We fit out server rooms for customers who run their own racks. They ask for a basic three-phase rack power distribution unit: a closed box one rack unit high with C19 outlets, and no display or network port.

1. Supply: 230/400 V, 50/60 Hz, 32 A a phase, from an IEC 60309 socket (3P+N+E, 6 h) up to 1.5 m away along the cable run.
2. Six IEC 60320 C19 outlets, two a phase, 16 A each. One phase may be fully loaded alone.
3. An overload on one outlet must leave the other five live. Staff restore it without tools or spare parts.
4. It fits a 19-inch rack: 43.65 mm high at most, nothing proud above or below, and 300 mm deep at most without the cord.
5. Our brackets take a case 437 mm wide, with four M4 screws a side, 43.5 mm apart, the first 27 mm behind the outlet face. Our cord tray takes four M4 screws in the outlet face, 310 x 22 mm apart, centred on the outlets. Both patterns centre 22.25 mm above the underside.
6. Once racked, only the outlet face can be reached.
7. One person fits it: 6 kg at most, with cord and plug.
8. Dry room, -5 to 45 °C, continuous duty, no scheduled maintenance.
9. Pulling out a plug takes 15 to 60 N. Outlets and resets bear a 100 N push, and outlets 100 N sideways. The cord bears a 100 N pull and moves 2 mm at most.
10. IP20. Live metal stays 3 mm from the case. Earth resistance from the plug to any outlet, and to the case, is 0.1 ohm at most.
11. 4,000 a year, at a works cost of 120 euros or less, with cord and plug.
12. We have moulding, assembly, machining, sheet metal, press and paint shops, and a cable room. Suppliers offer castings, extrusions, plating, circuit boards, turned parts and catalogue electrical parts.

The designer's answer:

## What 32 A and one rack unit ask for

Two outlets at 16 A fill one phase: 2 x 16 = 32 A. Three phases pass 3 x 230 x 32 = 22 kVA. If only one phase is loaded, all its 32 A return through the neutral, so the neutral must be as large as a phase.

The mechanical loads come by hand: 100 N on an outlet or a reset, up to 60 N when a plug is pulled, and 100 N on a snagged cord. All of them end in the front wall, which is also the most cut-up part of the case.

## Six outlets between the tray screws

The outlets, the resets and the cord share one face, and the tray screws stand 310 mm apart round the outlets. Laid flat, six outlet bodies of 36.8 mm and three breaker columns of 22 mm take 287 mm. Once the outer bezels and the tray screws have their room, about 1 mm is left beside each breaker. Upright, the bodies are 29.2 mm wide and the whole row of bezels spans 295.6 mm.

Six breakers in the same row would fit only on edge. Bezels and nuts would then take 6 x 34 + 6 x 13 = 282 mm, which leaves about 2 mm a gap and little room for a finger. So two breakers stand one over the other, 19 mm apart, between the two outlets of each phase.

Upright outlets cost something in the sheet metal. Each window is 37.3 mm high in a 43.3 mm case and ends 0.6 mm from the bends above and below.

## One overload, one dark outlet

A 32 A breaker for each phase would be cheaper, but it would not protect a 16 A outlet, and it would drop two at once. Fuses need a spare to hand. Each outlet therefore gets its own 16 A push-to-reset breaker, whose button comes out 4 mm when it trips.

Hydraulic-magnetic breakers hold their rating in a hot room, but they cost far more. With six in each unit, the price aim decides for thermal ones. They will trip below 16 A in a hot rack, which the brief does not allow (see check 2).

The upper breaker's neck sits in a flatted hole. The lower one has a round hole, because its body lies 0.8 mm above the case's flange and can turn only about 4° before it touches.

## A box with a plain top

The case is one folded piece, with a top, four walls and inward flanges, closed below by a flat cover. Aluminium would save about 1.8 kg, but steel already meets the mass limit and costs less. Sheet of 2 mm would hold M4 threads without collars. However, chassis and cover weigh 2.7 kg at 1.2 mm, so 2 mm adds 1.8 kg and brings the unit to nearly 6.9 kg. I take 1.2 mm sheet and raise tapped collars inside, 1.3 mm high for M4, which gives about three turns of thread. The cover is of soft DC01. The chassis is of HC260LA, because DC01 could yield round a breaker's hole when the button is pushed (see check 9).

At 4,000 a year the sheets are turret punched and the chassis is folded on a brake, which needs no large press die. The windows are punched small, then shaved to size after folding. The lower breaker holes are also cut after folding. Powder coat takes about 0.07 mm a face, and the cut-outs allow for it.

Nothing may stand proud, so the terminal base and the cable ties hang from studs welded inside the roof. The ten cover screws have 1 mm heads that sink into the 1.2 mm cover.

## The outlet

Bought outlets would work, but 24,000 a year is enough to spread the cost of our own moulds. Bezel, walls and boss are one moulding in flame-retardant PA6-GF30, so no seam leads from the contacts to the groove round the boss. Two snap arms hold it in the wall, and eight crush ribs take up the play. Three contacts drop in from behind, and a back is welded over them.

One contact serves all three poles. It is stamped from 0.8 mm brass and tinned. Its leaves stand 1.5 mm apart, so a 2 mm blade spreads each by 0.25 mm. I estimate 13 N a leaf, still to be tested. Six leaves at a friction of 0.3 then hold the plug with 6 x 13 x 0.3 = 23 N.

## Bringing 32 A in and sharing it out

The cord has five cores of 6 mm², which carry 32 / 6 = 5.3 A/mm². Cores of 4 mm² would carry 8 A/mm² and lose half as much heat again. The cord is 2.44 m long. About 0.6 m of that lies in the case and the plug, which leaves 1.8 m for the 1.5 m run.

A split bushing squeezes the 16 mm sheath to 14 mm and snaps into a flatted hole, so the bushing cannot turn. Inside, a tie holds the cores. The earth core has the most slack, so it draws taut last if the cord slips.

The phase and neutral cores end on a moulded terminal base with five tinned copper bars. The earth core ends on a chassis stud, and a link leads from there to the earth bar. Earth and neutral use the same six-tab bar, and each phase has a two-tab bar. The narrowest copper is a tab at its detent hole: 16 / ((6.3 - 1.6) x 0.8) = 4.3 A/mm². Branch wires of 4 mm² carry 4 A/mm². They have push-on terminals, which the cable room crimps by machine.

The case is 254 mm deep. That leaves about 95 mm between the terminals at the front and those on the bars, where the wires cross and are tied.

The cover's small blackened screws are no sure earth path. The cover therefore has its own stud and bond wire, and the cord's earth lug sits on the chassis stud under a nut of its own.

## Bought parts

Breakers with nuts, plug and cord, bushing, wires, terminals, ties, studs, inserts, screws, nuts and washers are catalogue parts.

## Order of assembly

1. Drop three contacts into each shell and weld on its back.
2. Weld the studs into the chassis and one onto the cover, mask studs, threads and countersinks, powder coat both, and gauge the height of every case with its cover on.
3. Snap in the outlets from the front.
4. Fit the breakers from inside, tighten their nuts, and snap on the caps.
5. Bolt the terminal base and the ties to their studs.
6. Feed in the cord and snap its bushing home.
7. Fit the cord's earth lug first, then the earth link and the cover's bond.
8. Screw down the bars and lugs, push on the wires, those nearest the roof first, and close the ties.
9. Stick the insulating sheet to the cover, connect the bond, and screw the cover on.
10. Test earth, insulation and phase order, and load each outlet.

## Check against the brief

1. **Supply and reach:** met, with a 32 A plug and about 1.8 m of cord outside the case.
2. **Six outlets at 16 A, two a phase:** met in layout and copper sections. At 45 °C the full 16 A is missed, because thermal breakers trip early when hot. A derating line on the label does not cure that: hydraulic-magnetic breakers must replace them. Two of the usual size, about 19 x 50 mm, do not fit the 58.4 - 34 = 24.4 mm between a phase's bezels; if neither smaller ones nor a new front solves that within one rack unit and 120 euros, the buyer must say which target gives way.
3. **Separate overloads, reset by hand:** met, with one breaker for each outlet.
4. **Height:** missed by some cases. The nominal height is 43.6 mm with four layers of paint. The spare is under 0.1 mm, less than a brake usually holds, so some cases will come out too high, and the gauge in step 2 of the assembly sorts them out. The fold must be lowered by the spread found in trial folds, which eats into the 0.6 mm between the windows and the upper bend, twice over in the lowest cases; shaving the windows must be tried on those. The cover screws' heads just fill their 5.5 mm countersinks, so paint in these lifts them 0.07 x 1.41 = 0.10 mm, which is 0.03 mm proud of the painted cover; the countersinks must be masked too. Nothing else stands proud above or below.
   **Depth:** met, 265 mm with a button tripped.
5. **Brackets and tray:** met, with a 437 mm case and M4 threads to both patterns.
6. **One face:** met; outlets, resets and cord are all on it.
7. **Mass:** met, about 5.05 kg with cord and plug.
8. **Continuous duty, no maintenance:** there is no fan or filter to service. I estimate a loss of 20 W. Over 0.28 m² of free surface at 9 W/m²K that is 8 K; between two other units only the walls' 0.06 m² stays free, and 20 / (0.06 x 9) = 37 K would bring the case to 82 °C in a 45 °C room, unless the neighbours draw heat off. C19 outlets are made for 70 °C at the pins. Breakers with less loss, thicker wires or vents must bring this down, and the result is to be tested. At -5 °C thermal breakers trip late, which the change in check 2 also cures; the cord and the plastic snaps are to be tested cold.
9. **Plug pull:** 23 N by estimate, to be tested.
   **100 N pushes and side loads:** the front bears a push on a breaker by estimate; all are to be tested, and again with the new breakers. I estimate 115 MPa in the front wall under a push on a breaker, and 160 MPa at the rim of its hole. Soft DC01 can yield at 140 MPa, so the rim would be a weak spot. The chassis is therefore of HC260LA, which yields at 260 MPa or more, 260 / 160 = 1.6 times the stress round the present holes. That sum must be done again for the new breakers' cut-outs, and the steel's collars and bends must be tried before release.
   **Cord pull and movement:** to be tested.
10. **IP20:** met; the outlet slots are 2.4 mm wide behind their lead-ins, and the open threads for brackets and tray are 4 mm across, so no finger gets in.
    **3 mm to the case:** met outside the bought breakers, whose insides rest on their maker's approval; the nearest live metal is the foot of the terminal inserts, 4 mm from the roof.
    **Earth resistance:** to be tested. The cord's core adds 0.0175 x 2.44 / 6 = 0.007 ohm, so the joints decide.
11. **Cost:** not costed. Thermal breakers, thin steel, punching without a press die, one contact for three poles, and one bar for neutral and earth all serve it. The breakers that check 2 asks for will take back some or all of that, so the whole unit must be priced with them before release.

## Early trips, a tight rack unit and heat

The model that follows still has the thermal breakers and the full folded height. Both hold up its release: the first costs the customer current, and the second can keep a case out of its rack. So does the heat between two other units (see check 8).

design.py (build123d, millimetres) builds the pieces and their assembly, and ends with product, the parts list, where each made piece names the folder of its shop programs. Its other words: bodies: what moves as one, the first standing still; joins: how the copies of a body hold; joints: a tree, each at 0 in the pose drawn; holds_by: the pair that keeps a setting, or hand, or load; stops: copies that meet at the end of a range; cables: drawn only; order: each copy with the way it comes from, and how far; show: about six seconds of the product at work; yearly: how many are made in a year; spec: the ratings, loads, sizes and flows of such a product; tools: tool points with their payload.

FILE: design.py
"""1U basic rack power distribution unit: 230/400 V, 32 A, six C19 outlets, each behind its own breaker."""
from math import cos, radians, sin

from build123d import *


# Case
WIDTH, DEPTH, HEIGHT = 437, 254, 43.3  # 43.6 high with its paint; a 19 inch rack allows 450 x 43.65 in 1U
SHEET, BEND_R, COVER_T = 1.2, 0.6, 1.2
FLANGE, SIDE_FLANGE_L, RELIEF_W, RELIEF_H = 13, 190, 1.5, 3.2  # turned in under the walls
CORNER = SHEET + BEND_R
MID_Z = (HEIGHT + COVER_T) / 2
ROOF_Z = HEIGHT - SHEET
COVER_INSET, COVER_R = 0.5, 2
COVER_SCREW, COVER_SCREW_L, COVER_HEAD, COVER_HOLE = 3, 5, 5.5, 3.8
COVER_HEAD_H = 1  # undercut heads end within the cover
SCREW_INSET, SCREW_SPAN = 6.5, 85  # the rear row repeats the front one
SCREW_X = (-171, -11, 190)
COVER_SCREWS = [(x, y) for y in (SCREW_INSET, DEPTH - SCREW_INSET) for x in SCREW_X] + [
    (i * (WIDTH / 2 - SCREW_INSET), (DEPTH + j * SCREW_SPAN) / 2) for i in (-1, 1) for j in (-1, 1)]
MOUNT_THREAD = 4  # for the rack brackets and the cord tray, which are not fitted
BRACKET_Y = [27 + 43.5 * i for i in range(4)]  # the left row repeats the right one
COLLARS = {COVER_SCREW: 1.2, MOUNT_THREAD: 1.3}  # height of each tapped collar inside the wall
COLLAR_MOUTH = 0.3

# Front: three groups, one a phase, of two outlets and two breakers
GROUP_MID, GROUP_PITCH, OUTLET_OFFSET = 44, 101.6, 29.2
GROUP_X = [GROUP_MID + i * GROUP_PITCH for i in (-1, 0, 1)]
OUTLET_X = [x + side * OUTLET_OFFSET for x in GROUP_X for side in (-1, 1)]
BREAKER_Z = (27.4, 8.4)  # the upper one feeds the left outlet
BREAKERS = [(x, z) for x in GROUP_X for z in BREAKER_Z]
UPPER_BREAKERS, LOWER_BREAKERS = BREAKERS[::2], BREAKERS[1::2]
TRAY_SPAN, TRAY_RISE = 310, 22
TRAY_HOLES = [(GROUP_MID + i * TRAY_SPAN / 2, MID_Z + j * TRAY_RISE / 2) for i in (-1, 1) for j in (-1, 1)]
WINDOW_W, WINDOW_H, WINDOW_R = 29.7, 37.3, 5.5  # all cut-outs leave room for the powder coat
NECK_HOLE, NECK_HOLE_FLATS = 10.5, 9.3
CORD_X = -195
CORD_HOLE, CORD_HOLE_FLATS = 22.4, 20.6

# Outlet, IEC 60320 C19: boss 28 x 20, blades 6 x 2, phase and neutral 13 apart, earth 8 off
BOSS_W, BOSS_H, BOSS_R = 20, 28, 3.5
POLE_PITCH, EARTH_OFFSET = 13, 8
SLOT_W, SLOT_L, EARTH_SLOT_L, LEAD_IN = 2.4, 6.4, 7.2, 0.2
POLES = {  # x, y, turn of the contact, length of the slot
    "L": (-EARTH_OFFSET / 2, -POLE_PITCH / 2, 180, SLOT_L),
    "N": (-EARTH_OFFSET / 2, POLE_PITCH / 2, 0, SLOT_L),
    "PE": (EARTH_OFFSET / 2, 0, 0, EARTH_SLOT_L)}
BEZEL_W, BEZEL_H, BEZEL_T, BEZEL_R, BEZEL_EDGE = 34, 41, 2.5, 2, 0.7
GROOVE_W, GROOVE_H, GROOVE_R, GROOVE_EDGE = 27, 34.6, 4.5, 0.5
DRAFT, ROOT_R = 0.5, 0.4  # least draft and root radius of the mouldings
SHELL_WALL, SHELL_L, FLOOR_T = 1.1, 25, 2
CHAMBER_W, CHAMBER_R, CHAMBER_PLAY, SEAT_PLAY = 6, 0.6, 0.9, 0.3
POCKETS = ((4.5, 10, 7.5, 4.5), (4.5, -9, 7.5, 6.5), (-4.5, 0, 7.5, 3))  # x, y, width, height: they core the boss
POCKET_R, VENT_D = 1, 1.2  # the back vents each pocket
ARM_W, ARM_L, ARM_SLOT, BARB, BARB_L = 14, 16, 1.2, 1.3, 6  # snap arms
BARB_GAP, BARB_RAMP = SHEET + 0.25, 0.25  # the barb clears the paint, and its self-locking ramp takes up a thicker wall
RIB_R, RIB_L, RIB_X, RIB_Y = 0.6, 8, 6, 10.5  # crush ribs fill the bare window, and its paint squeezes them
BACK_W, BACK_H, BACK_T, BACK_R, TAB_PLAY, TAB_FUNNEL = 24, 32, 1.5, 4, 0.3, 0.5
SPIGOT_H, SPIGOT_PLAY, WELD_H, WELD_MELT = 2, 0.1, 1, 0.2  # the back's spigots lead into the chambers, and their feet melt in

# Contact, with a push-on tab 6.3 x 0.8 to IEC 61210
TAB_W, TAB_T, TAB_L, TAB_CHAMFER = 6.3, 0.8, 9, 1
DETENT_D, DETENT_AT = 1.6, 4.5  # the push-on terminal's dimple catches in this hole
CONTACT_R, STRAP_L, STRAP_RISE, NOTCH_R, EDGE_NOTCH_R = 1.2, 10, 1, 1.5, 0.5
LEAF_W, LEAF_FLAT, LEAF_L, LEAF_ANGLE, FLARE_L, FLARE_ANGLE = 5, 1.7, 6.5, 4.3, 1.8, 30  # coined to 1.5 at the throat
LEAF_X = CONTACT_R + TAB_T / 2
STRAP_Y = TAB_W / 2 + STRAP_RISE
STRAP_Z = SPIGOT_H - SHELL_L  # the leaves end 5.5 behind the outlet's face, for 4 of clearance and 5 of creepage
TAB_END_Z = -SHELL_L - BACK_T - TAB_L

# Breaker
NECK, NECK_FLATS, NUT_D, NUT_T = 10, 8.8, 13, 2.5
BREAKER_W, BREAKER_H, BREAKER_L, BREAKER_TAB_X = 22, 10.4, 30, 6
STEM, SHOULDER, SHOULDER_T, SHOULDER_Z = 4, 7, 2, -10
TRIP, OVERTRAVEL = 4, 0.5
BUTTON_D, BUTTON_H = 8.6, 2  # the plunger's own head, which passes the hole and the nut
CAP_D, CAP_H, CAP_EDGE = 11.5, 3.7, 0.6
CAP_WALL, CAP_NUB, CAP_NUB_W, CAP_SPARE = 0.8, 0.25, 0.8, 0.4
CAP_Z = NUT_T + OVERTRAVEL + CAP_SPARE  # pushed right in, the cap stays off the nut

# Terminals
STUD, STUD_L, EARTH_STUD_L, STUD_FLANGE, STUD_FLANGE_T, STUD_HOLE = 5, 12, 20, 6.5, 1, 5.3
NUT_AF, NUT_H, WASHER_T, LARGE_WASHER_D, LARGE_WASHER_T = 8, 4.7, 1.2, 15, 1
LUG_SEAT = STUD_FLANGE_T + LARGE_WASHER_T  # a large washer presses the toothed one round the stud's flange
LUG_W, LUG_T, LUG_L, LUG_TUBE, LUG_BORE, LUG_CRIMP = 9.5, 1.7, 23, 5.5, 3.8, 8
TERMINAL_SCREW_L, INSERT_D, INSERT_L, INSERT_THREAD_L, INSERT_PROUD = 10, 8, 9.5, 8, 0.5
TAB_PITCH, BAR_W, BAR_TAB_L, BAR_END, BAR_R = 10.5, 18, 13, 0.5, 1
BASE_W, DECK_H, BASE_WALL, BASE_DRAFT = 26, 13, 2, 1
BARRIER_T, BARRIER_H, BAR_PLAY = 2, 8, 0.4
FOOT_L, FOOT_T, FOOT_HOLE = 18, 3.5, 6
RECESS_D, RECESS_H = 8, 1.5  # clears the flange and the weld of a stud
POLE_TABS = (6, 2, 2, 2, 6)  # PE, L3, L2, L1, N
BAYS = [n * TAB_PITCH - 2 * BAR_END + BAR_PLAY + BARRIER_T for n in POLE_TABS]
BARRIER_X = [sum(BAYS[:i]) - sum(BAYS) / 2 for i in range(len(BAYS) + 1)]
POLE_X = [x + bay / 2 for x, bay in zip(BARRIER_X, BAYS)]
INSERT_AT = [(x, 0, DECK_H + INSERT_PROUD) for x in POLE_X]  # moulded in, proud so that the screws clamp metal alone
BASE_L = sum(BAYS) + 2 * BARRIER_T
FOOT_X = (BASE_L + FOOT_L) / 2
BLOCK_AT, EARTH_AT, BOND_AT = (0, 190), (150, 222), (172, 150)  # the stud gun clears the flanges
PUSH_ON_W, PUSH_ON_T, PUSH_ON_L, PUSH_ON_GRIP, PUSH_ON_PINCH = 9.8, 6, 24, 8, 0.06
BUNDLE_D, TIE_W, TIE_T, TIE_HEAD_L, TIE_HEAD_H, TIE_EYE_T = 13, 4.8, 1.3, 8, 5.6, 1.9
TIE_REACH, TIE_RISE = BUNDLE_D / 2 + TIE_HEAD_H + STUD_HOLE, (BUNDLE_D + TIE_T + TIE_HEAD_L) / 2  # from the eye to the bundle
TIE_Y, CORD_TIE_AT = 98, (-125, 232)
LINER_L, LINER_W, LINER_T, LINER_R, LINER_Y = 300, 80, 0.5, 5, 55

# Cord and plug, IEC 60309 32 A 3P+N+E 6 h: pins 6 and earth 8 on a circle of 30.3, shroud 63.4
CORD_D, BUSH_D, BUSH_H, BUSH_EDGE = 16, 24.5, 8, 2
BUSH_NECK, BUSH_FLATS, BUSH_TAIL, BUSH_BARB = 22, 20.2, 14, 0.7  # for a finished hole of 22.2 x 20.4
BUSH_GAP = SHEET + 0.3  # its barb clears the paint
BUSH_JAW, BUSH_JAW_L = 14, 4  # squeezes the cord by an eighth
BUSH_SPLIT, BUSH_SPLIT_AT = 0.3, (45, -75)
CORD_SAG, CORD_SAG_WAY = ((-193, -32, 20), (-185, -130, 12.5)), (0.08, -1, -0.08)
CORE_D, WIRE_D, SHEATH_Y = 4.8, 4.3, 30  # 6 and 4 mm2
WIRE_TURN, LANE_Y, LANE_RISE = 16, 128, 8  # the wires cross about LANE_Y, each kind at its own height
LOOP_OUT = (0, 18, -2)  # from midway between its ends to the crown of a breaker's wire to its outlet
EARTH_BIGHT = (70, 202, 6)  # slack in the cord's earth core, which draws taut last if the cord slips
PIN_D, EARTH_PIN_D, PIN_CIRCLE, PIN_L, EARTH_PIN_L = 6, 8, 30.3, 37, 43
SHROUD_D, SHROUD_BORE, SHROUD_L, PLUG_D, PLUG_L, PLUG_CLAMP_L = 63.4, 55.6, 46, 72, 115, 28
PLUG_AT, PLUG_HEADING = (-215, -290), 215
PHASES, EARTH = ("brown", "black", "grey"), "#8fb800"  # earth is green and yellow

LEFT, RIGHT, FRONT, REAR, BELOW, ABOVE = (-1, 0, 0), (1, 0, 0), (0, -1, 0), (0, 1, 0), (0, 0, -1), (0, 0, 1)
ON = (Align.CENTER, Align.CENTER, Align.MIN)
UNDER = (Align.CENTER, Align.CENTER, Align.MAX)


def flatted(d, flats):
    with BuildSketch() as shape:
        Circle(d / 2)
        Rectangle(d, flats, mode=Mode.INTERSECT)
    return shape.sketch


def tab(length):
    """Outline of a push-on tab, from its tip at the origin along +y."""
    with BuildSketch() as shape:
        Rectangle(TAB_W, length, align=(Align.CENTER, Align.MIN))
        chamfer(shape.vertices().group_by(Axis.Y)[0], TAB_CHAMFER)
        with Locations((0, DETENT_AT)):
            Circle(DETENT_D / 2, mode=Mode.SUBTRACT)
    return shape.sketch


def folded(thickness, radius, *corners):
    """Section of a bent strip, from the corners of its middle line."""
    with BuildSketch() as section:
        with BuildLine():
            FilletPolyline(*corners, radius=radius + thickness / 2)
        trace(line_width=thickness)
    return section.sketch


def collar_places(thread):
    """Where the tapped holes of one size open on the outer faces of the chassis."""
    if thread == COVER_SCREW:
        return [Location((x, y, COVER_T), (180, 0, 0)) for x, y in COVER_SCREWS]
    return [Location((x, 0, z), (90, 0, 0)) for x, z in TRAY_HOLES] + [
        Location((side * WIDTH / 2, y, MID_Z), (0, 90 * side, 0)) for side in (-1, 1) for y in BRACKET_Y]


def make_chassis():
    x, front, rear = (WIDTH - SHEET) / 2, SHEET / 2, DEPTH - SHEET / 2
    low, high, across = COVER_T + SHEET / 2, HEIGHT - SHEET / 2, Plane.XZ.offset(-DEPTH / 2)
    with BuildPart() as chassis:
        with BuildSketch(Plane.YZ):  # top, front and rear, with their flanges
            add(folded(SHEET, BEND_R, (FLANGE, low), (front, low), (front, high), (rear, high), (rear, low), (DEPTH - FLANGE, low)))
        extrude(amount=WIDTH / 2 - CORNER, both=True)
        with Locations((0, front, MID_Z), (0, rear, MID_Z)):  # front and rear cover the edges of the sides
            Box(WIDTH, SHEET, HEIGHT - COVER_T - 2 * CORNER)
        with BuildSketch(across):
            add(folded(SHEET, BEND_R, (-x, COVER_T), (-x, high), (x, high), (x, COVER_T)))
        extrude(amount=DEPTH / 2 - CORNER, both=True)
        with BuildSketch(Plane.YZ):  # reliefs for the side flanges, which end where the punch must pass
            with Locations((DEPTH / 2, COVER_T)):
                Rectangle(SIDE_FLANGE_L, 2 * CORNER)
                with GridLocations(SIDE_FLANGE_L + RELIEF_W, 0, 2, 1):
                    SlotOverall(2 * RELIEF_H, RELIEF_W, rotation=90)
        extrude(amount=WIDTH / 2, both=True, mode=Mode.SUBTRACT)
        with BuildSketch(across):
            add(folded(SHEET, BEND_R, (x, MID_Z), (x, low), (WIDTH / 2 - FLANGE, low)))
            mirror(about=Plane.YZ)
        extrude(amount=SIDE_FLANGE_L / 2, both=True)
        with BuildSketch(Plane.XZ):
            with Locations([(x, MID_Z) for x in OUTLET_X]):
                RectangleRounded(WINDOW_W, WINDOW_H, WINDOW_R)
            with Locations(UPPER_BREAKERS):
                add(flatted(NECK_HOLE, NECK_HOLE_FLATS))
            with Locations(LOWER_BREAKERS):  # the flange keeps these from turning
                Circle(NECK_HOLE / 2)
            with Locations((CORD_X, MID_Z)):
                add(flatted(CORD_HOLE, CORD_HOLE_FLATS))
        extrude(amount=-SHEET, mode=Mode.SUBTRACT)
        for thread, height in COLLARS.items():
            with Locations(collar_places(thread)):
                Cylinder((thread + SHEET) / 2, SHEET + height, align=UNDER)
                CounterSinkHole(thread / 2, thread / 2 + COLLAR_MOUTH, SHEET + height, counter_sink_angle=90)
    return chassis.part


def make_cover():
    with BuildPart() as cover:
        with BuildSketch(Plane((0, DEPTH / 2, 0))):
            RectangleRounded(WIDTH - 2 * COVER_INSET, DEPTH - 2 * COVER_INSET, COVER_R)
        extrude(amount=COVER_T)
        with Locations([Plane((x, y, 0), z_dir=(0, 0, -1)) for x, y in COVER_SCREWS]):
            CounterSinkHole(COVER_HOLE / 2, COVER_HEAD / 2, counter_sink_angle=90)
    return cover.part


def pole_place(pole, z=0):
    x, y, turn, _ = POLES[pole]
    return Location((x, y, z), (0, 0, turn))


def tab_place(pole):
    """Tip of a contact's tab, in the outlet."""
    return pole_place(pole, TAB_END_Z) * Pos(LEAF_X, 0)


def chamber_mouths(grow=0):
    """Where the three contacts go in, at the rear of the shell."""
    with BuildSketch() as mouths:
        for pole, (_, _, _, slot_l) in POLES.items():
            start, end = -(slot_l + CHAMBER_PLAY) / 2, STRAP_Y + CONTACT_R + TAB_T + SEAT_PLAY
            with Locations(pole_place(pole) * Pos(0, (start + end) / 2)):
                RectangleRounded(CHAMBER_W + 2 * grow, end - start + 2 * grow, CHAMBER_R + grow)
    return mouths.sketch


def groove():
    """Room for the shroud of a C20 plug, round the boss."""
    floor = FLOOR_T - SHELL_L
    with BuildPart() as room:
        with BuildSketch(Plane.XY.offset(BEZEL_T)):
            RectangleRounded(GROOVE_W, GROOVE_H, GROOVE_R)
        extrude(amount=floor - BEZEL_T, taper=DRAFT)
        with BuildSketch(Plane.XY.offset(floor)):
            RectangleRounded(BOSS_W, BOSS_H, BOSS_R)
        extrude(amount=BEZEL_T - floor, taper=DRAFT, mode=Mode.SUBTRACT)
        fillet(room.edges().group_by(Axis.Z)[0], ROOT_R)
    return room.part


def make_outlet_shell():
    """Bezel, walls and boss are one moulding, so that no seam leads from the contacts to the groove."""
    wall_x, wall_y = GROOVE_W / 2 + SHELL_WALL, GROOVE_H / 2 + SHELL_WALL
    with BuildPart() as shell:
        with BuildSketch():
            RectangleRounded(BEZEL_W, BEZEL_H, BEZEL_R)
        extrude(amount=BEZEL_T, taper=2 * DRAFT)
        fillet(shell.edges().group_by(Axis.Z)[-1], BEZEL_EDGE)
        with BuildSketch():
            RectangleRounded(2 * wall_x, 2 * wall_y, GROOVE_R + SHELL_WALL)
        extrude(amount=-SHELL_L, taper=DRAFT)
        fillet(shell.edges().group_by(Axis.Z)[0], SHELL_WALL)
        with GridLocations(WINDOW_W - 2 * RIB_R, 2 * RIB_Y, 2, 2):
            Cone(RIB_R / 3, RIB_R, RIB_L, align=UNDER)
        with GridLocations(2 * RIB_X, WINDOW_H - 2 * RIB_R, 2, 2):
            Cone(RIB_R / 3, RIB_R, RIB_L, align=UNDER)
        add(groove(), mode=Mode.SUBTRACT)
        bezel_face, boss_face = shell.faces().group_by(Axis.Z)[-1].sort_by(lambda face: -face.bounding_box().size.X)
        fillet(bezel_face.inner_wires().edges() + boss_face.edges(), GROOVE_EDGE)
        with BuildSketch():
            for pole, (_, _, _, slot_l) in POLES.items():
                with Locations(pole_place(pole)):
                    Rectangle(SLOT_W, slot_l)
        extrude(amount=BEZEL_T, mode=Mode.SUBTRACT)
        chamfer(shell.edges(Select.LAST).group_by(Axis.Z)[-1], LEAD_IN)
        with BuildSketch(Plane.XY.offset(-SHELL_L)):  # chambers for the leaves, and the pockets
            for pole, (_, _, _, slot_l) in POLES.items():
                with Locations(pole_place(pole)):
                    RectangleRounded(CHAMBER_W, slot_l + CHAMBER_PLAY, CHAMBER_R)
            for x, y, width, height in POCKETS:
                with Locations((x, y)):
                    RectangleRounded(width, height, POCKET_R)
        extrude(amount=SHELL_L, taper=DRAFT, mode=Mode.SUBTRACT)
        with BuildSketch(Plane.XY.offset(-SHELL_L)):  # up to the steps that hold the straps
            add(chamber_mouths())
        extrude(amount=SPIGOT_H + STRAP_L + SEAT_PLAY, taper=DRAFT, mode=Mode.SUBTRACT)
        for side in (-1, 1):  # snap arms, cut free from the wall on three sides
            with BuildSketch(Plane.YZ.offset(side * (wall_x - SHELL_WALL / 2))) as slots:
                Rectangle(ARM_W + 2 * ARM_SLOT, BARB_GAP + ARM_L, align=(Align.CENTER, Align.MAX))
                with Locations((0, -BARB_GAP)):
                    Rectangle(ARM_W, ARM_L, align=(Align.CENTER, Align.MAX), mode=Mode.SUBTRACT)
                fillet(slots.vertices().group_by(Axis.Y)[0], ROOT_R)
            extrude(amount=SHELL_WALL, both=True, mode=Mode.SUBTRACT)
            with BuildSketch(Plane.XZ):
                Polygon(*[(side * (wall_x + out), -BARB_GAP - down) for out, down in
                          ((-SHELL_WALL / 2, 0), (0, 0), (BARB, BARB_RAMP), (BARB, BARB), (-SHELL_WALL / 2, BARB_L))][::side], align=None)
            extrude(amount=ARM_W / 2, both=True)
    return shell.part


def back_openings():
    """Vents, and slots for the tabs, each behind a funnel that notches its spigot."""
    with BuildPart() as ways:
        with Locations([(x, y, -SHELL_L) for x, y, _, _ in POCKETS]):
            Cylinder(VENT_D / 2, BACK_T, align=UNDER)
        for pole in POLES:
            with BuildSketch(tab_place(pole) * Pos(0, 0, TAB_L)):
                Rectangle(TAB_T + TAB_PLAY, TAB_W + TAB_PLAY)
            extrude(amount=BACK_T)
            with BuildSketch(tab_place(pole) * Pos(0, 0, TAB_L + BACK_T)):
                Rectangle(TAB_T + TAB_PLAY + 2 * TAB_FUNNEL, TAB_W + TAB_PLAY + 2 * TAB_FUNNEL)
            extrude(amount=-TAB_FUNNEL, taper=45)
            with BuildSketch(pole_place(pole, -SHELL_L)), Locations((CONTACT_R - TAB_PLAY / 2 - TAB_FUNNEL, (TAB_W + TAB_PLAY) / 2 + TAB_FUNNEL)):
                Rectangle(CHAMBER_W / 2, TAB_W + 4 * TAB_FUNNEL, align=(Align.MIN, Align.MAX))
            extrude(amount=SPIGOT_H)
    return ways.part


def make_outlet_back():
    """Its spigots carry the straps, and lengthen the creepage between the poles."""
    with BuildPart() as back:
        with BuildSketch(Plane.XY.offset(-SHELL_L)):
            RectangleRounded(BACK_W, BACK_H, BACK_R)
        extrude(amount=-BACK_T, taper=4 * DRAFT)
        for grow, height, taper in ((WELD_MELT, WELD_H, 10 * DRAFT), (-SPIGOT_PLAY, SPIGOT_H, DRAFT)):
            with BuildSketch(Plane.XY.offset(-SHELL_L)):
                add(chamber_mouths(grow))
            extrude(amount=height, taper=taper)
        chamfer(back.edges().group_by(Axis.Z)[-1], ROOT_R)
        add(back_openings(), mode=Mode.SUBTRACT)
    return back.part

def make_contact():
    """Two flared leaves on a curled strap; a 2 mm blade spreads each by 0.25, and each presses with 13 N."""
    root = Vector(LEAF_X, STRAP_Z + STRAP_L + LEAF_FLAT)
    throat = root + Vector(-sin(radians(LEAF_ANGLE)), cos(radians(LEAF_ANGLE))) * LEAF_L
    tip = throat + Vector(sin(radians(FLARE_ANGLE)), cos(radians(FLARE_ANGLE))) * FLARE_L
    with BuildPart() as contact:
        with BuildSketch(Plane.XZ):
            add(folded(TAB_T, CONTACT_R, (LEAF_X, STRAP_Z), root, throat, tip))
            mirror(about=Plane.YZ)
        extrude(amount=LEAF_W / 2, both=True)
        with BuildSketch(Plane.XY.offset(STRAP_Z)):
            with BuildLine():
                Line((LEAF_X, -TAB_W / 2), (LEAF_X, STRAP_Y))
                CenterArc((0, STRAP_Y), LEAF_X, 0, 180)
                Line((-LEAF_X, STRAP_Y), (-LEAF_X, -TAB_W / 2))
            trace(line_width=TAB_T)
        extrude(amount=STRAP_L)
        for y, radius in ((LEAF_W / 2, NOTCH_R), (-LEAF_W / 2, EDGE_NOTCH_R)):
            fillet([e for e in contact.edges().filter_by(Axis.X) if abs(e.center().Z - STRAP_Z - STRAP_L) + abs(e.center().Y - y) < 0.01], radius)
        with BuildSketch(Plane((CONTACT_R, 0, TAB_END_Z), x_dir=(0, 1, 0), z_dir=(1, 0, 0))):
            add(tab(STRAP_Z - TAB_END_Z))
        extrude(amount=TAB_T)
    return contact.part


def make_button_cap():
    """Three nubs on its thin skirt spring in behind the plunger's head, under a push of about 30 N."""
    head, skirt, depth = BUTTON_D / 2, CAP_D / 2 - CAP_WALL / 2, CAP_H - CAP_WALL
    with BuildPart() as cap:
        with BuildSketch():
            Circle(CAP_D / 2)
        extrude(amount=CAP_H, taper=2 * DRAFT)
        fillet(cap.edges().group_by(Axis.Z)[-1], CAP_EDGE)
        with BuildSketch():
            Circle(CAP_D / 2 - CAP_WALL)
        extrude(amount=depth, taper=2 * DRAFT, mode=Mode.SUBTRACT)
        fillet(cap.edges().filter_by_position(Axis.Z, depth - 0.01, depth + 0.01), ROOT_R)
        for turn in range(0, 360, 120):
            with BuildSketch(Plane.XZ.rotated((0, 0, turn))):
                Polygon((head, 0), (skirt, 0), (skirt, depth), (head, depth), (head, depth - BUTTON_H),
                        (head - CAP_NUB, depth - BUTTON_H - CAP_NUB), align=None)
            extrude(amount=CAP_NUB_W / 2, both=True)
    return cap.part


def bar_tips(tabs):
    return [((i - (tabs - 1) / 2) * TAB_PITCH, -BAR_W / 2 - BAR_TAB_L) for i in range(tabs)]


def make_bar(tabs):
    with BuildPart() as bar:
        with BuildSketch() as outline:
            RectangleRounded(tabs * TAB_PITCH - 2 * BAR_END, BAR_W, BAR_R)
            with Locations(bar_tips(tabs)):
                add(tab(BAR_TAB_L))
            fillet([v for v in outline.vertices() if abs(v.Y + BAR_W / 2) < 0.01
                    and abs(v.X) < (tabs - 1) * TAB_PITCH / 2 + TAB_W / 2 + 0.01], BAR_R / 2)
            Circle(STUD_HOLE / 2, mode=Mode.SUBTRACT)
        extrude(amount=TAB_T)
    return bar.part


def make_phase_bar():
    return make_bar(POLE_TABS[1])


def make_neutral_bar():
    return make_bar(POLE_TABS[-1])


def make_terminal_base():
    under_deck = DECK_H - BASE_WALL
    with BuildPart() as base:
        with BuildSketch():
            RectangleRounded(BASE_L + 2 * FOOT_L, BASE_W + BASE_WALL, 2 * BASE_WALL)
            with GridLocations(2 * FOOT_X, 0, 2, 1):
                Circle(FOOT_HOLE / 2, mode=Mode.SUBTRACT)
        extrude(amount=FOOT_T)
        with BuildSketch():
            RectangleRounded(BASE_L, BASE_W, BASE_WALL / 2)
        extrude(amount=DECK_H, taper=BASE_DRAFT)
        fillet(base.edges(Select.NEW), 2 * ROOT_R)
        with BuildSketch(Plane.XY.offset(DECK_H)):
            with Locations([(x, 0) for x in BARRIER_X]):
                RectangleRounded(BARRIER_T, BASE_W - BASE_WALL / 2, BARRIER_T / 4)
        extrude(amount=BARRIER_H, taper=BASE_DRAFT)
        with BuildSketch():
            RectangleRounded(BASE_L - 2 * BASE_WALL, BASE_W - 2 * BASE_WALL, BASE_WALL / 2)
        extrude(amount=under_deck, taper=BASE_DRAFT, mode=Mode.SUBTRACT)
        with BuildSketch(Plane.XY.offset(under_deck)):  # closed bosses keep the inserts from the chassis
            with Locations([(x, 0) for x in POLE_X]):
                Circle(INSERT_D / 2 + BASE_WALL)
        extrude(amount=INSERT_PROUD - INSERT_L, taper=BASE_DRAFT)
        fillet(base.edges().filter_by_position(Axis.Z, under_deck - 0.01, under_deck + 0.01), 2 * ROOT_R)
        with GridLocations(2 * FOOT_X, 0, 2, 1):
            Cylinder(RECESS_D / 2, RECESS_H, align=ON, mode=Mode.SUBTRACT)
        with Locations(INSERT_AT):
            Hole(INSERT_D / 2, INSERT_L)
    return base.part


def make_liner():
    with BuildPart() as liner:
        with BuildSketch():
            RectangleRounded(LINER_L, LINER_W, LINER_R)
        extrude(amount=LINER_T)
    return liner.part


# Bought parts


def make_breaker():
    """Push-to-reset thermal breaker; its bimetal, contacts and spring are sealed in."""
    with BuildPart() as breaker:
        with Locations((0, 0, -SHEET)):
            Box(BREAKER_W, BREAKER_H, BREAKER_L, align=UNDER)
        chamfer(breaker.edges().group_by(Axis.Z)[-1], 0.5)
        with BuildSketch(Plane.XY.offset(-SHEET)):
            add(flatted(NECK, NECK_FLATS))
        extrude(amount=SHEET + NUT_T)
        with BuildSketch(Plane((0, 0, -SHEET - BREAKER_L - TAB_L), x_dir=(1, 0, 0), z_dir=(0, -1, 0))):
            with GridLocations(2 * BREAKER_TAB_X, 0, 2, 1):
                add(tab(TAB_L))
        extrude(amount=TAB_T / 2, both=True)
        with Locations((0, 0, SHOULDER_Z - OVERTRAVEL)):
            Cylinder(SHOULDER / 2 + 0.1, SHOULDER_T + OVERTRAVEL + TRIP, align=ON, mode=Mode.SUBTRACT)
            Cylinder(STEM / 2 + 0.1, BREAKER_L, align=ON, mode=Mode.SUBTRACT)
    return breaker.part


def make_plunger():
    with BuildPart() as plunger:
        with Locations((0, 0, SHOULDER_Z)):
            Cylinder(SHOULDER / 2, SHOULDER_T, align=ON)
            Cylinder(STEM / 2, CAP_Z + CAP_H - CAP_WALL - SHOULDER_Z, align=ON)
        with Locations((0, 0, CAP_Z + CAP_H - CAP_WALL)):
            Cylinder(BUTTON_D / 2, BUTTON_H, align=UNDER)
        fillet(plunger.edges().group_by(Axis.Z)[-1], ROOT_R)
    return plunger.part


def make_insert():
    with BuildPart() as insert:
        Cylinder(INSERT_D / 2, INSERT_L, align=UNDER)  # its knurl is left off
        Hole(STUD / 2, INSERT_THREAD_L)
    return insert.part


def make_ring(outside, bore, height, edge=0):
    with BuildPart() as ring:
        Cylinder(outside / 2, height, align=ON)
        if edge:
            chamfer(ring.edges().group_by(Axis.Z)[-1], edge)
        Hole(bore / 2)
    return ring.part


def make_bushing():
    with BuildPart() as bushing:
        with Locations((0, 0, -BUSH_TAIL)):
            Cone(BUSH_FLATS / 2 - 0.1, BUSH_NECK / 2 + BUSH_BARB, BUSH_TAIL - BUSH_GAP, align=ON)  # snaps behind the wall
        Cylinder(BUSH_NECK / 2, BUSH_GAP, align=UNDER)
        Box(2 * BUSH_NECK, BUSH_FLATS, 2 * BUSH_TAIL, mode=Mode.INTERSECT)
        Cylinder(BUSH_D / 2, BUSH_H, align=ON)
        fillet(bushing.edges().group_by(Axis.Z)[-1], BUSH_EDGE)
        Hole(CORD_D / 2)
        with Locations((0, 0, -BUSH_GAP - BUSH_JAW_L)):
            add(make_ring(CORD_D, BUSH_JAW, BUSH_JAW_L))
        Box(2 * BUSH_D, BUSH_SPLIT, BUSH_TAIL, align=UNDER, mode=Mode.SUBTRACT)  # split between the halves
        for turn in BUSH_SPLIT_AT:
            Box(BUSH_D, BUSH_SPLIT, BUSH_H, rotation=(0, 0, turn), align=(Align.MIN, Align.CENTER, Align.MIN), mode=Mode.SUBTRACT)
    return bushing.part


def make_plug():
    with BuildPart() as plug:
        with BuildSketch(Plane.XZ):
            Polygon((CORD_D / 2, 0), (19, 0), (21, PLUG_CLAMP_L), (24, PLUG_CLAMP_L), (PLUG_D / 2, 65), (PLUG_D / 2, PLUG_L), (SHROUD_D / 2, PLUG_L),
                    (SHROUD_D / 2, PLUG_L + SHROUD_L), (SHROUD_BORE / 2, PLUG_L + SHROUD_L), (SHROUD_BORE / 2, PLUG_L),
                    (0, PLUG_L), (0, PLUG_CLAMP_L), (CORD_D / 2, PLUG_CLAMP_L), align=None)
        revolve(axis=Axis.Z)
        with Locations((0, -SHROUD_D / 2, PLUG_L)):  # key at six o'clock
            Cylinder(3.5, SHROUD_L - 8, align=ON)
    return plug.part


def make_plug_pins():
    with BuildPart() as pins:
        for i in range(5):
            with PolarLocations(PIN_CIRCLE / 2, 1, start_angle=-90 + 72 * i):
                Cylinder((PIN_D if i else EARTH_PIN_D) / 2, PIN_L if i else EARTH_PIN_L, align=ON)
        chamfer([e for e in pins.edges().filter_by(GeomType.CIRCLE) if e.center().Z > 0], 1)
    return pins.part


def make_push_on():
    """Lies on a tab whose tip is at the origin and whose width is along y; the wire leaves along +z."""
    with BuildPart() as push_on:
        with BuildSketch(Plane.XY.offset(-PUSH_ON_GRIP)):
            RectangleRounded(PUSH_ON_T, PUSH_ON_W, 1)
        extrude(amount=12)
        Cylinder(PUSH_ON_T / 2, PUSH_ON_L - PUSH_ON_GRIP, align=ON)
        Box(TAB_T - PUSH_ON_PINCH, TAB_W, PUSH_ON_GRIP, align=UNDER, mode=Mode.SUBTRACT)
    return push_on.part


def make_lug():
    end = LUG_L - LUG_W / 2
    with BuildPart() as lug:
        with BuildSketch():
            Circle(LUG_W / 2)
            Rectangle(end - LUG_CRIMP + 1, LUG_TUBE - 0.4, align=(Align.MIN, Align.CENTER))
            Circle(STUD_HOLE / 2, mode=Mode.SUBTRACT)
        extrude(amount=LUG_T)
        with Locations(Plane((end, 0, LUG_TUBE / 2), z_dir=(1, 0, 0))):
            Cylinder(LUG_TUBE / 2 - 0.05, LUG_CRIMP, align=UNDER)
            Hole(LUG_BORE / 2, LUG_CRIMP - 1)
    return lug.part


def make_stud(length):
    with BuildPart() as stud:
        Cylinder(STUD_FLANGE / 2, STUD_FLANGE_T, align=ON)
        Cylinder(STUD / 2, length, align=ON)
        chamfer(stud.edges().group_by(Axis.Z)[-1], 0.5)
    return stud.part


def make_nut(nylon_ring=False):
    with BuildPart() as nut:
        with BuildSketch():
            RegularPolygon(NUT_AF / 2, 6, major_radius=False)
        extrude(amount=NUT_H)
        if nylon_ring:
            Cylinder(3.5, 6.2, align=ON)
        Hole(STUD / 2)
    return nut.part


def make_tie():
    """Drawn closed round a bundle that runs along y; its screw eye lies on z = 0."""
    with BuildPart() as tie:
        with BuildSketch():
            Circle(STUD_HOLE)
            Rectangle(STUD_HOLE, 1.4 * STUD_HOLE, align=(Align.MIN, Align.CENTER))
            Circle(STUD_HOLE / 2, mode=Mode.SUBTRACT)
        extrude(amount=TIE_EYE_T)
        with Locations((STUD_HOLE + TIE_HEAD_H / 2, 0)):
            Box(TIE_HEAD_H, TIE_HEAD_L, TIE_HEAD_L, align=ON)
        with BuildSketch(Plane.XZ), Locations((TIE_REACH, TIE_RISE)):
            Circle(BUNDLE_D / 2 + TIE_T)
            Rectangle(BUNDLE_D / 2 + TIE_T, BUNDLE_D / 2 + TIE_T, align=Align.MAX)
            Circle(BUNDLE_D / 2, mode=Mode.SUBTRACT)
        extrude(amount=TIE_W / 2, both=True)
    return tie.part


def make_cover_screw():
    with BuildPart() as screw:
        Cone(COVER_HEAD / 2 - COVER_HEAD_H, COVER_HEAD / 2, COVER_HEAD_H, align=UNDER)
        Cylinder(COVER_SCREW / 2, COVER_SCREW_L, align=UNDER)
        with PolarLocations(0, 2, angular_range=180):
            Box(2.8, 0.7, COVER_HEAD_H, align=UNDER, mode=Mode.SUBTRACT)
    return screw.part


def make_terminal_screw():
    with BuildPart() as screw:
        Cylinder(4.75, 3.7, align=ON)
        fillet(screw.edges().group_by(Axis.Z)[-1], 2)
        Cylinder(STUD / 2, TERMINAL_SCREW_L, align=UNDER)
        with Locations((0, 0, 3.7)), PolarLocations(0, 2, angular_range=180):
            Box(4.8, 1, 2, align=UNDER, mode=Mode.SUBTRACT)
    return screw.part


# Places. Front parts look toward -y; the terminals hang from the roof.


def on_front(x, z):
    return Location(Plane.XZ.shift_origin((x, 0, z)))


def on_roof(at, x_dir):
    return Location(Plane((*at, ROOF_Z), x_dir=x_dir, z_dir=(0, 0, -1)))


def on_bar(bar, tabs):
    return [bar * Location(Plane((x, y, TAB_T / 2), x_dir=(0, 0, 1), z_dir=(0, -1, 0))) for x, y in bar_tips(tabs)]


outlets = [on_front(x, MID_Z) for x in OUTLET_X]
breakers = [on_front(x, z) for x, z in BREAKERS]
block = on_roof(BLOCK_AT, LEFT)
poles = [block * Pos(at) for at in INSERT_AT[::-1]]  # N, L1, L2, L3, PE
feet = [block * Pos(side * FOOT_X, 0) for side in (-1, 1)]
earth, bond = on_roof(EARTH_AT, LEFT), Location((*BOND_AT, COVER_T), (0, 0, -90))
pole_lugs = [pole * Pos(0, 0, TAB_T) * Rot(0, 0, 90) for pole in poles]
cord_earth_lug, cover_lug = earth * Pos(0, 0, LUG_SEAT), bond * Pos(0, 0, LUG_SEAT)
link_lug = cord_earth_lug * Pos(0, 0, LUG_T + WASHER_T + NUT_H)
bond_lug = link_lug * Pos(0, 0, LUG_T) * Rot(0, 0, 180)
spring_washers = [lug * Pos(0, 0, LUG_T) for lug in (*pole_lugs, cord_earth_lug, bond_lug, cover_lug)]
large_washers = [*[foot * Pos(0, 0, FOOT_T) for foot in feet], *[stud * Pos(0, 0, STUD_FLANGE_T) for stud in (earth, bond)]]
bundles = [*[on_roof((x, TIE_Y), LEFT) for x in GROUP_X], on_roof(CORD_TIE_AT, REAR)]  # a group's six wires each, and the cord's cores
tie_studs = [bundle * Pos(-TIE_REACH, 0) for bundle in bundles]
plug = Location((*PLUG_AT, PLUG_D / 2), (0, 0, PLUG_HEADING + 90)) * Rot(90, 0, 0)

# Push-on terminals, each as (copy that it grips, place), in eight rows with one for each branch
outlet_tabs = {pole: [(f"Contact-{3 * i + k + 1}", outlet * tab_place(pole) * Rot(180, 0, 0)) for i, outlet in enumerate(outlets)]
               for k, pole in enumerate(POLES)}
breaker_in, breaker_out = ([(f"Breaker-{i + 1}", breaker * Pos(side * BREAKER_TAB_X, 0, -SHEET - BREAKER_L - TAB_L) * Rot(180, 0, 90))
                            for i, breaker in enumerate(breakers)] for side in (1, -1))
neutral_tabs = [("Neutral bar-1", place) for place in on_bar(poles[0], 6)[::-1]]
earth_tabs = [("Earth bar-1", place) for place in on_bar(poles[-1], 6)[::-1]]
phase_tabs = [(f"Phase bar-{i}", place) for i in (1, 2, 3) for place in on_bar(poles[i], 2)[::-1]]
push_ons = [*outlet_tabs["L"], *outlet_tabs["N"], *outlet_tabs["PE"], *breaker_in, *breaker_out, *neutral_tabs, *earth_tabs, *phase_tabs]


def wire(d, colour, *points):
    return {"d": d, "finish": f"{colour} rubber", "through": [["case", list(at), list(way)] for at, way in points]}


def mouth(push_on, sign=1):
    """Where a wire leaves (1) or enters (-1) a push-on terminal."""
    return (push_on * Pos(0, 0, PUSH_ON_L - PUSH_ON_GRIP)).position, sign * push_on.z_axis.direction


def barrel(lug, sign=1):
    return (lug * Pos(LUG_L - LUG_W / 2, 0, LUG_TUBE / 2)).position, sign * lug.x_axis.direction


def in_tie(bundle, turn, radius):
    """Where a wire passes a tie, so many degrees round its bundle."""
    return (bundle * Pos(radius * cos(radians(turn)), 0, STUD_FLANGE_T + TIE_RISE + radius * sin(radians(turn)))).position


def supply_wires():
    """The cord, its five cores, of which earth has the most slack, the link to the earth bar and the cover's bond."""
    wires = [wire(CORD_D, "black", ((CORD_X, SHEATH_Y, MID_Z), FRONT), ((CORD_X, -BUSH_H, MID_Z), FRONT), *[(at, CORD_SAG_WAY) for at in CORD_SAG],
                  *[((plug * Pos(0, 0, z)).position, plug.z_axis.direction) for z in (0, PLUG_CLAMP_L)])]
    radius = CORE_D / 2 / sin(radians(36))
    for colour, lug, turn in zip(("blue", *PHASES, EARTH), (*pole_lugs[:-1], cord_earth_lug), (180, 252, 108, 36, 324)):
        start = Vector(CORD_X - radius * cos(radians(turn)), SHEATH_Y, MID_Z - radius * sin(radians(turn)))
        tied, end = in_tie(bundles[-1], turn, radius), barrel(lug, -1)
        bight = [(EARTH_BIGHT, RIGHT)] if colour == EARTH else []
        leave_x = EARTH_BIGHT[0] - 3 * WIRE_TURN if bight else end[0].X - 2 * WIRE_TURN
        wires.append(wire(CORE_D, colour, (start, REAR), ((start.X, BLOCK_AT[1] - WIRE_TURN, start.Z), REAR), (tied, RIGHT),
                          ((leave_x, tied.Y, tied.Z), RIGHT), *bight, end))
    end = barrel(cover_lug, -1)
    slack = [(end[0] + Vector(2 * WIRE_TURN, 0, LANE_RISE), FRONT), (end[0] + Vector(WIRE_TURN, -WIRE_TURN), LEFT)]  # lets the cover lie beside the case
    return [*wires, wire(CORE_D, EARTH, barrel(link_lug), barrel(pole_lugs[-1], -1)), wire(CORE_D, EARTH, barrel(bond_lug), *slack, end)]


def feed(colour, source, sink, i, layer):
    """A wire of branch i from the terminal block, across the case at the height of its layer, and through its group's tie."""
    side = (-1) ** i
    tied = in_tie(bundles[i // 2], 90 - side * (90 + 60 * layer), WIRE_D)
    across = tied.X - source.position.X
    middle = (tied.X - across / 2, LANE_Y, source.position.Z + layer * LANE_RISE)
    return wire(WIRE_D, colour, mouth(source), (middle, Vector(across, -2 * WIRE_TURN).normalized()), (tied, FRONT), mouth(sink, -1))


def branch_wires(i):
    """Phase bar to breaker, breaker to outlet, neutral bar to outlet, earth bar to outlet."""
    to_l, to_n, to_pe, to_breaker, from_breaker, from_n, from_pe, from_phase = (place for _, place in push_ons[i::len(outlets)])
    start, end = mouth(from_breaker), mouth(to_l, -1)
    span = end[0] - start[0]
    crown = (start[0] + span / 2 + LOOP_OUT, Vector(span.X, 0, span.Z).normalized())
    return [feed(PHASES[i // 2], from_phase, to_breaker, i, -1),
            wire(WIRE_D, PHASES[i // 2], start, crown, end),
            feed("blue", from_n, to_n, i, 1), feed(EARTH, from_pe, to_pe, i, 0)]


if __name__ == "__main__":
    shell, back, contact, cap = make_outlet_shell(), make_outlet_back(), make_contact(), make_button_cap()
    breaker, plunger, round_nut = make_breaker(), make_plunger(), make_ring(NUT_D, NECK, NUT_T, 0.4)
    phase_bar, neutral_bar, push_on, lug = make_phase_bar(), make_neutral_bar(), make_push_on(), make_lug()
    stud, cover_screw, terminal_screw = make_stud(STUD_L), make_cover_screw(), make_terminal_screw()
    lock_nut, earth_nut, tie = make_nut(nylon_ring=True), make_nut(), make_tie()
    insert, washer = make_insert(), make_ring(9.2, 5.1, WASHER_T)
    toothed_washer, large_washer = make_ring(12.5, 7.4, STUD_FLANGE_T), make_ring(LARGE_WASHER_D, STUD_HOLE, LARGE_WASHER_T)

    assembly = Compound(children=[
        make_chassis(),  # Chassis-1
        make_cover(),  # Cover-1
        Pos(GROUP_MID, LINER_Y, COVER_T) * make_liner(),  # Insulating sheet-1
        *[Location((x, y, 0), (180, 0, 0)) * cover_screw for x, y in COVER_SCREWS],  # Cover screw
        *[place * shell for place in outlets],  # Outlet shell
        *[place * back for place in outlets],  # Outlet back
        *[place * pole_place(pole) * contact for place in outlets for pole in POLES],  # Contact
        *[place * breaker for place in breakers],  # Breaker
        *[place * plunger for place in breakers],  # Breaker plunger
        *[place * round_nut for place in breakers],  # Breaker nut
        *[place * Pos(0, 0, CAP_Z) * cap for place in breakers],  # Button cap
        block * make_terminal_base(),  # Terminal base-1
        *[place * insert for place in poles],  # Insert
        poles[0] * neutral_bar,  # Neutral bar-1
        *[place * phase_bar for place in poles[1:-1]],  # Phase bar
        poles[-1] * neutral_bar,  # Earth bar-1
        *[place * lug for place in (*pole_lugs, cord_earth_lug, link_lug, bond_lug, cover_lug)],  # Ring terminal
        *[place * washer for place in spring_washers],  # Spring washer
        *[place * Pos(0, 0, WASHER_T) * terminal_screw for place in spring_washers[:len(poles)]],  # Terminal screw
        *[place * Pos(0, 0, WASHER_T) * earth_nut for place in spring_washers[len(poles):]],  # Earth nut
        *[place * stud for place in feet],  # Block stud
        *[place * stud for place in tie_studs],  # Tie stud
        earth * make_stud(EARTH_STUD_L),  # Earth stud-1
        bond * stud,  # Cover earth stud-1
        *[place * toothed_washer for place in (earth, bond)],  # Toothed washer
        *[place * large_washer for place in large_washers],  # Large washer
        *[place * Pos(0, 0, LARGE_WASHER_T) * lock_nut for place in large_washers[:2]],  # Lock nut
        *[place * Pos(0, 0, STUD_FLANGE_T) * tie for place in tie_studs],  # Cable tie
        *[place * Pos(0, 0, STUD_FLANGE_T + TIE_EYE_T) * lock_nut for place in tie_studs],  # Tie nut
        *[place * push_on for _, place in push_ons],  # Push-on terminal
        on_front(CORD_X, MID_Z) * make_bushing(),  # Strain relief bushing-1
        plug * make_plug(),  # Plug-1
        plug * Pos(0, 0, PLUG_L) * make_plug_pins(),  # Plug pins-1
    ])


def copies(name, count, first=1):
    return [f"{name}-{i}" for i in range(first, first + count)]


def put(names, way, travel):
    return {"put": names, "from": way, "travel": travel}


def tuck(names, *moves):
    """A step that comes in through the open underside, and then makes these moves in reverse."""
    return {"put": names, "path": [*moves, Vector(BELOW) * HEIGHT]}


def threads(male, d, pitch, start, end):
    return [{"male": male, "d": d, "pitch": pitch, "from": [0, 0, start], "to": [0, 0, end]}]


def weld_stud(length):
    return {"bought": f"weld stud M5 x {length}, ISO 13918 PT, steel 4.8, copper plated", "material": "mild steel S235",
            "finish": "copper plated steel", "grams": round(0.13 * length, 1), "threads": threads(True, STUD, 0.8, 2, length)}


BRANCHES = range(1, len(outlets) + 1)
ROOF_STUDS = [*copies("Block stud", len(feet)), *copies("Tie stud", len(tie_studs)), "Earth stud-1"]
PAINT, PLASTIC, CARRIER = "#454648 paint", "#4d4e52 plastic", "PA6-GF30 V0"
BREAKER = "thermal circuit breaker 250 V 16 A, push to reset, M10 neck, plunger with 8.6 x 2 head for a snap-on cap, 6.3 mm tabs"
PLUG = "mains plug IEC 60309 3P+N+E 6 h 400 V 32 A with 2.44 m cord H07BQ-F 5 x 6 mm2"

product = {
    "name": "1U basic rack PDU, three-phase 32 A, six C19 outlets",
    "yearly": 4000,
    "pieces": {
        "Chassis": {"folder": "chassis", "material": "steel HC260LA", "finish": PAINT},
        "Cover": {"folder": "cover", "material": "steel DC01", "finish": PAINT},
        "Insulating sheet": {"folder": "insulating_sheet", "material": "PC V0", "finish": "white plastic"},
        "Outlet shell": {"folder": "outlet_shell", "material": CARRIER, "finish": PLASTIC},
        "Outlet back": {"folder": "outlet_back", "material": CARRIER, "finish": PLASTIC},
        "Contact": {"folder": "contact", "material": "brass C260", "finish": "tin"},
        "Button cap": {"folder": "button_cap", "material": "PA6 V0", "finish": PLASTIC},
        "Terminal base": {"folder": "terminal_base", "material": CARRIER, "finish": "light grey plastic"},
        "Phase bar": {"folder": "phase_bar", "material": "copper", "finish": "tin"},
        "Neutral bar": {"folder": "neutral_bar", "material": "copper", "finish": "tin"},
        "Earth bar": {"folder": "neutral_bar", "material": "copper", "finish": "tin"},
        "Breaker": {"bought": BREAKER, "material": "PA6-GF30 V0", "finish": "black plastic", "grams": 12,
                    "threads": threads(True, NECK, 0.75, -SHEET, NUT_T)},
        "Breaker plunger": {"bought": BREAKER, "material": "PA6-GF30 V0", "finish": "white plastic", "grams": 0.5},
        "Breaker nut": {"bought": "knurled round panel nut M10x0.75, 13 wide, 2.5 thick, polyamide", "material": "pa6", "finish": PLASTIC,
                        "grams": 0.2, "threads": threads(False, NECK, 0.75, 0, NUT_T)},
        "Strain relief bushing": {"bought": "strain relief bushing, hole 22.2 x 20.4, round cord 16", "material": "pa6",
                                  "finish": "black plastic", "grams": 5},
        "Plug": {"bought": PLUG, "material": "pa6", "finish": "#c0281e plastic", "grams": 1650},  # weighed with its cord
        "Plug pins": {"bought": PLUG, "material": "brass, nickel plated", "finish": "nickel", "grams": 54},
        "Push-on terminal": {"bought": "insulated push-on crimp terminal 6.3 x 0.8, yellow, 4-6 mm2", "material": "brass",
                             "finish": "yellow plastic", "grams": 1.8},
        "Ring terminal": {"bought": "bare ring terminal 6 mm2, M5", "material": "copper, tinned", "finish": "tin", "grams": 2.2},
        "Spring washer": {"bought": "spring lock washer M5, DIN 127 B, 5.1 x 9.2 x 1.2", "material": "zinc steel",
                          "finish": "zinc steel", "grams": 0.4},
        "Toothed washer": {"bought": "toothed lock washer DIN 6797 A 7.4, pressed to 1 mm", "material": "spring steel",
                           "finish": "zinc steel", "grams": 0.5},
        "Earth nut": {"bought": "ISO4032 M5"},
        "Large washer": {"bought": "large or penny washer ISO7093 M5, 15 x 1, zinc steel", "material": "zinc steel",
                         "finish": "zinc steel", "grams": 1.2},
        "Lock nut": {"bought": "ISO7040 M5"},
        "Tie nut": {"bought": "ISO7040 M5"},
        "Cable tie": {"bought": "screw-mount nylon cable tie, 4.8 wide, eye for M5", "material": "pa66", "finish": "natural white nylon", "grams": 1.5},
        "Block stud": weld_stud(STUD_L),
        "Tie stud": weld_stud(STUD_L),
        "Earth stud": weld_stud(EARTH_STUD_L),
        "Cover earth stud": weld_stud(STUD_L),
        "Insert": {"bought": "knurled blind mould-in insert M5, 8 x 9.5", "material": "brass", "finish": "brass", "grams": 2.7,
                   "threads": threads(False, STUD, 0.8, 0, -INSERT_THREAD_L)},
        "Terminal screw": {"bought": "ISO7045 M5x10"},
        "Cover screw": {"bought": "undercut flat head screw M3x5, 90 deg, head 5.5 x 1, cross recess", "material": "steel", "finish": "blackened steel",
                        "grams": 0.4, "threads": threads(True, COVER_SCREW, 0.5, -COVER_HEAD_H, -COVER_SCREW_L)},
    },
    "bodies": {"case": ["Chassis-1"], **{f"button {i}": [f"Breaker plunger-{i}", f"Button cap-{i}"] for i in BRANCHES}},
    "joins": [
        *[[stud, "Chassis-1", "weld"] for stud in ROOF_STUDS],  # capacitor discharge
        ["Cover earth stud-1", "Cover-1", "weld"],
        ["Insulating sheet-1", "Cover-1", "glue"],  # self-adhesive
        ["Strain relief bushing-1", "Chassis-1", "snap"],
        *[[f"Outlet back-{i}", f"Outlet shell-{i}", "weld"] for i in BRANCHES],  # ultrasonic shear joint
        *[[f"Outlet shell-{i}", "Chassis-1", "snap"] for i in BRANCHES],
        *[[f"Button cap-{i}", f"Breaker plunger-{i}", "snap"] for i in BRANCHES],
        *[[insert, "Terminal base-1", "overmould"] for insert in copies("Insert", len(poles))],
        *[[f"Push-on terminal-{i + 1}", gripped, "press"] for i, (gripped, _) in enumerate(push_ons)],  # spring clips with a detent
    ],
    "joints": [{"name": f"trip {i}", "type": "slide", "on": "case", "moves": f"button {i}", "at": [x, 0, z], "axis": FRONT,
                "range": [-OVERTRAVEL, TRIP], "holds_by": [f"Breaker-{i}", f"Breaker plunger-{i}"]} for i, (x, z) in zip(BRANCHES, BREAKERS)],
    "stops": [{"joint": f"trip {i}", "at": at, "between": [f"Breaker plunger-{i}", f"Breaker-{i}"]} for i in BRANCHES for at in (-OVERTRAVEL, TRIP)],
    "cables": supply_wires() + [lead for i in range(len(outlets)) for lead in branch_wires(i)],
    "order": [
        {"put": ["Chassis-1"]},
        put(ROOF_STUDS, BELOW, 45),
        *[step for i in BRANCHES for step in (
            {"group": f"outlet {i}", "steps": [{"put": [f"Outlet shell-{i}"]}, put(copies("Contact", 3, 3 * i - 2), REAR, 25),
                                               put([f"Outlet back-{i}"], REAR, 15)]},
            put([f"@outlet {i}"], FRONT, 40))],
        *[tuck([f"Breaker-{i}", f"Breaker plunger-{i}"], Vector(REAR) * 25) for i in BRANCHES],
        put(copies("Breaker nut", 6), FRONT, 10),
        put(copies("Button cap", 6), FRONT, 10),
        {"group": "block", "steps": [{"put": ["Terminal base-1"]}, put(copies("Insert", len(poles)), BELOW, 20)]},  # they stand in the mould
        put(["@block"], BELOW, 45),
        put([*copies("Large washer", 2), "Toothed washer-1", *copies("Cable tie", len(tie_studs))], BELOW, 45),
        put([*copies("Lock nut", 2), *copies("Tie nut", len(tie_studs)), "Large washer-3"], BELOW, 45),  # the lock nuts to 1 N m, which the plastic bears
        put(["Plug-1", "Plug pins-1"], ABOVE, 70),
        put(["Strain relief bushing-1"], FRONT, 20),  # closed round the cord, and pushed in with it
        *[put([name], BELOW, 45) for name in ("Ring terminal-6", "Spring washer-6", "Earth nut-1",  # the cord's earth comes first, under a nut of its own
                                              "Ring terminal-7", "Ring terminal-8", "Spring washer-7", "Earth nut-2")],
        put(["Earth bar-1", "Neutral bar-1", *copies("Phase bar", 3)], BELOW, 45),
        *[put(copies(name, len(poles)), BELOW, 45) for name in ("Ring terminal", "Spring washer", "Terminal screw")],
        *[tuck([f"Push-on terminal-{i + 1}"], place.z_axis.direction * 10)  # nearest the roof first
          for i, (_, place) in sorted(enumerate(push_ons), key=lambda item: -item[1][1].position.Z)],
        {"group": "cover", "steps": [{"put": ["Cover-1"]}, put(["Cover earth stud-1"], ABOVE, 5), put(["Insulating sheet-1"], ABOVE, 5),
                                     *[put([name], ABOVE, 25) for name in ("Toothed washer-2", "Large washer-4", "Ring terminal-9", "Spring washer-8", "Earth nut-3")]]},
        put(["@cover"], BELOW, 25),
        put(copies("Cover screw", len(COVER_SCREWS)), BELOW, 10),
    ],
    "show": [
        *[{"move": {f"trip {i}": TRIP, f"trip {i + 3}": TRIP}, "seconds": 0.5} for i in (1, 2, 3)],
        *[{"move": {f"trip {i}": to}, "seconds": seconds} for i in BRANCHES for to, seconds in ((-OVERTRAVEL, 0.55), (0, 0.2))],
    ],
    "spec": {  # three phases of 230 V and 32 A pass through, 16 A at most through any one outlet; about 20 W stay in the case
        "volts": 400, "watts": 22000, "ip": 20, "grams": 5050,  # with the whole cord and the wires
        "mates": [["Outlet shell-1", "C19"], ["Plug-1", "IEC 60309 32"]],
        "loads": [{"on": "Outlet shell-1", "newtons": 60, "way": FRONT}, {"on": "Outlet shell-2", "newtons": 100, "way": REAR},
                  {"on": "Outlet shell-3", "newtons": 100, "way": LEFT}, {"on": "Breaker-3", "newtons": 100, "way": REAR},
                  {"on": "Strain relief bushing-1", "newtons": 100, "way": FRONT}],
        "swap": {"pull": FRONT, "grip": "Chassis-1", "tools": True},
        "amps": {"Contact-1": 16, "Phase bar-1": 32, "Neutral bar-1": 32},
        "live": {name: 230 for name in (  # against earth; the neutral counts as live
            *copies("Phase bar", 3), "Neutral bar-1", *[contact for contact, _ in outlet_tabs["L"] + outlet_tabs["N"]],
            *[copy for name in ("Insert", "Ring terminal", "Spring washer", "Terminal screw") for copy in copies(name, len(poles) - 1)])},
    },
}
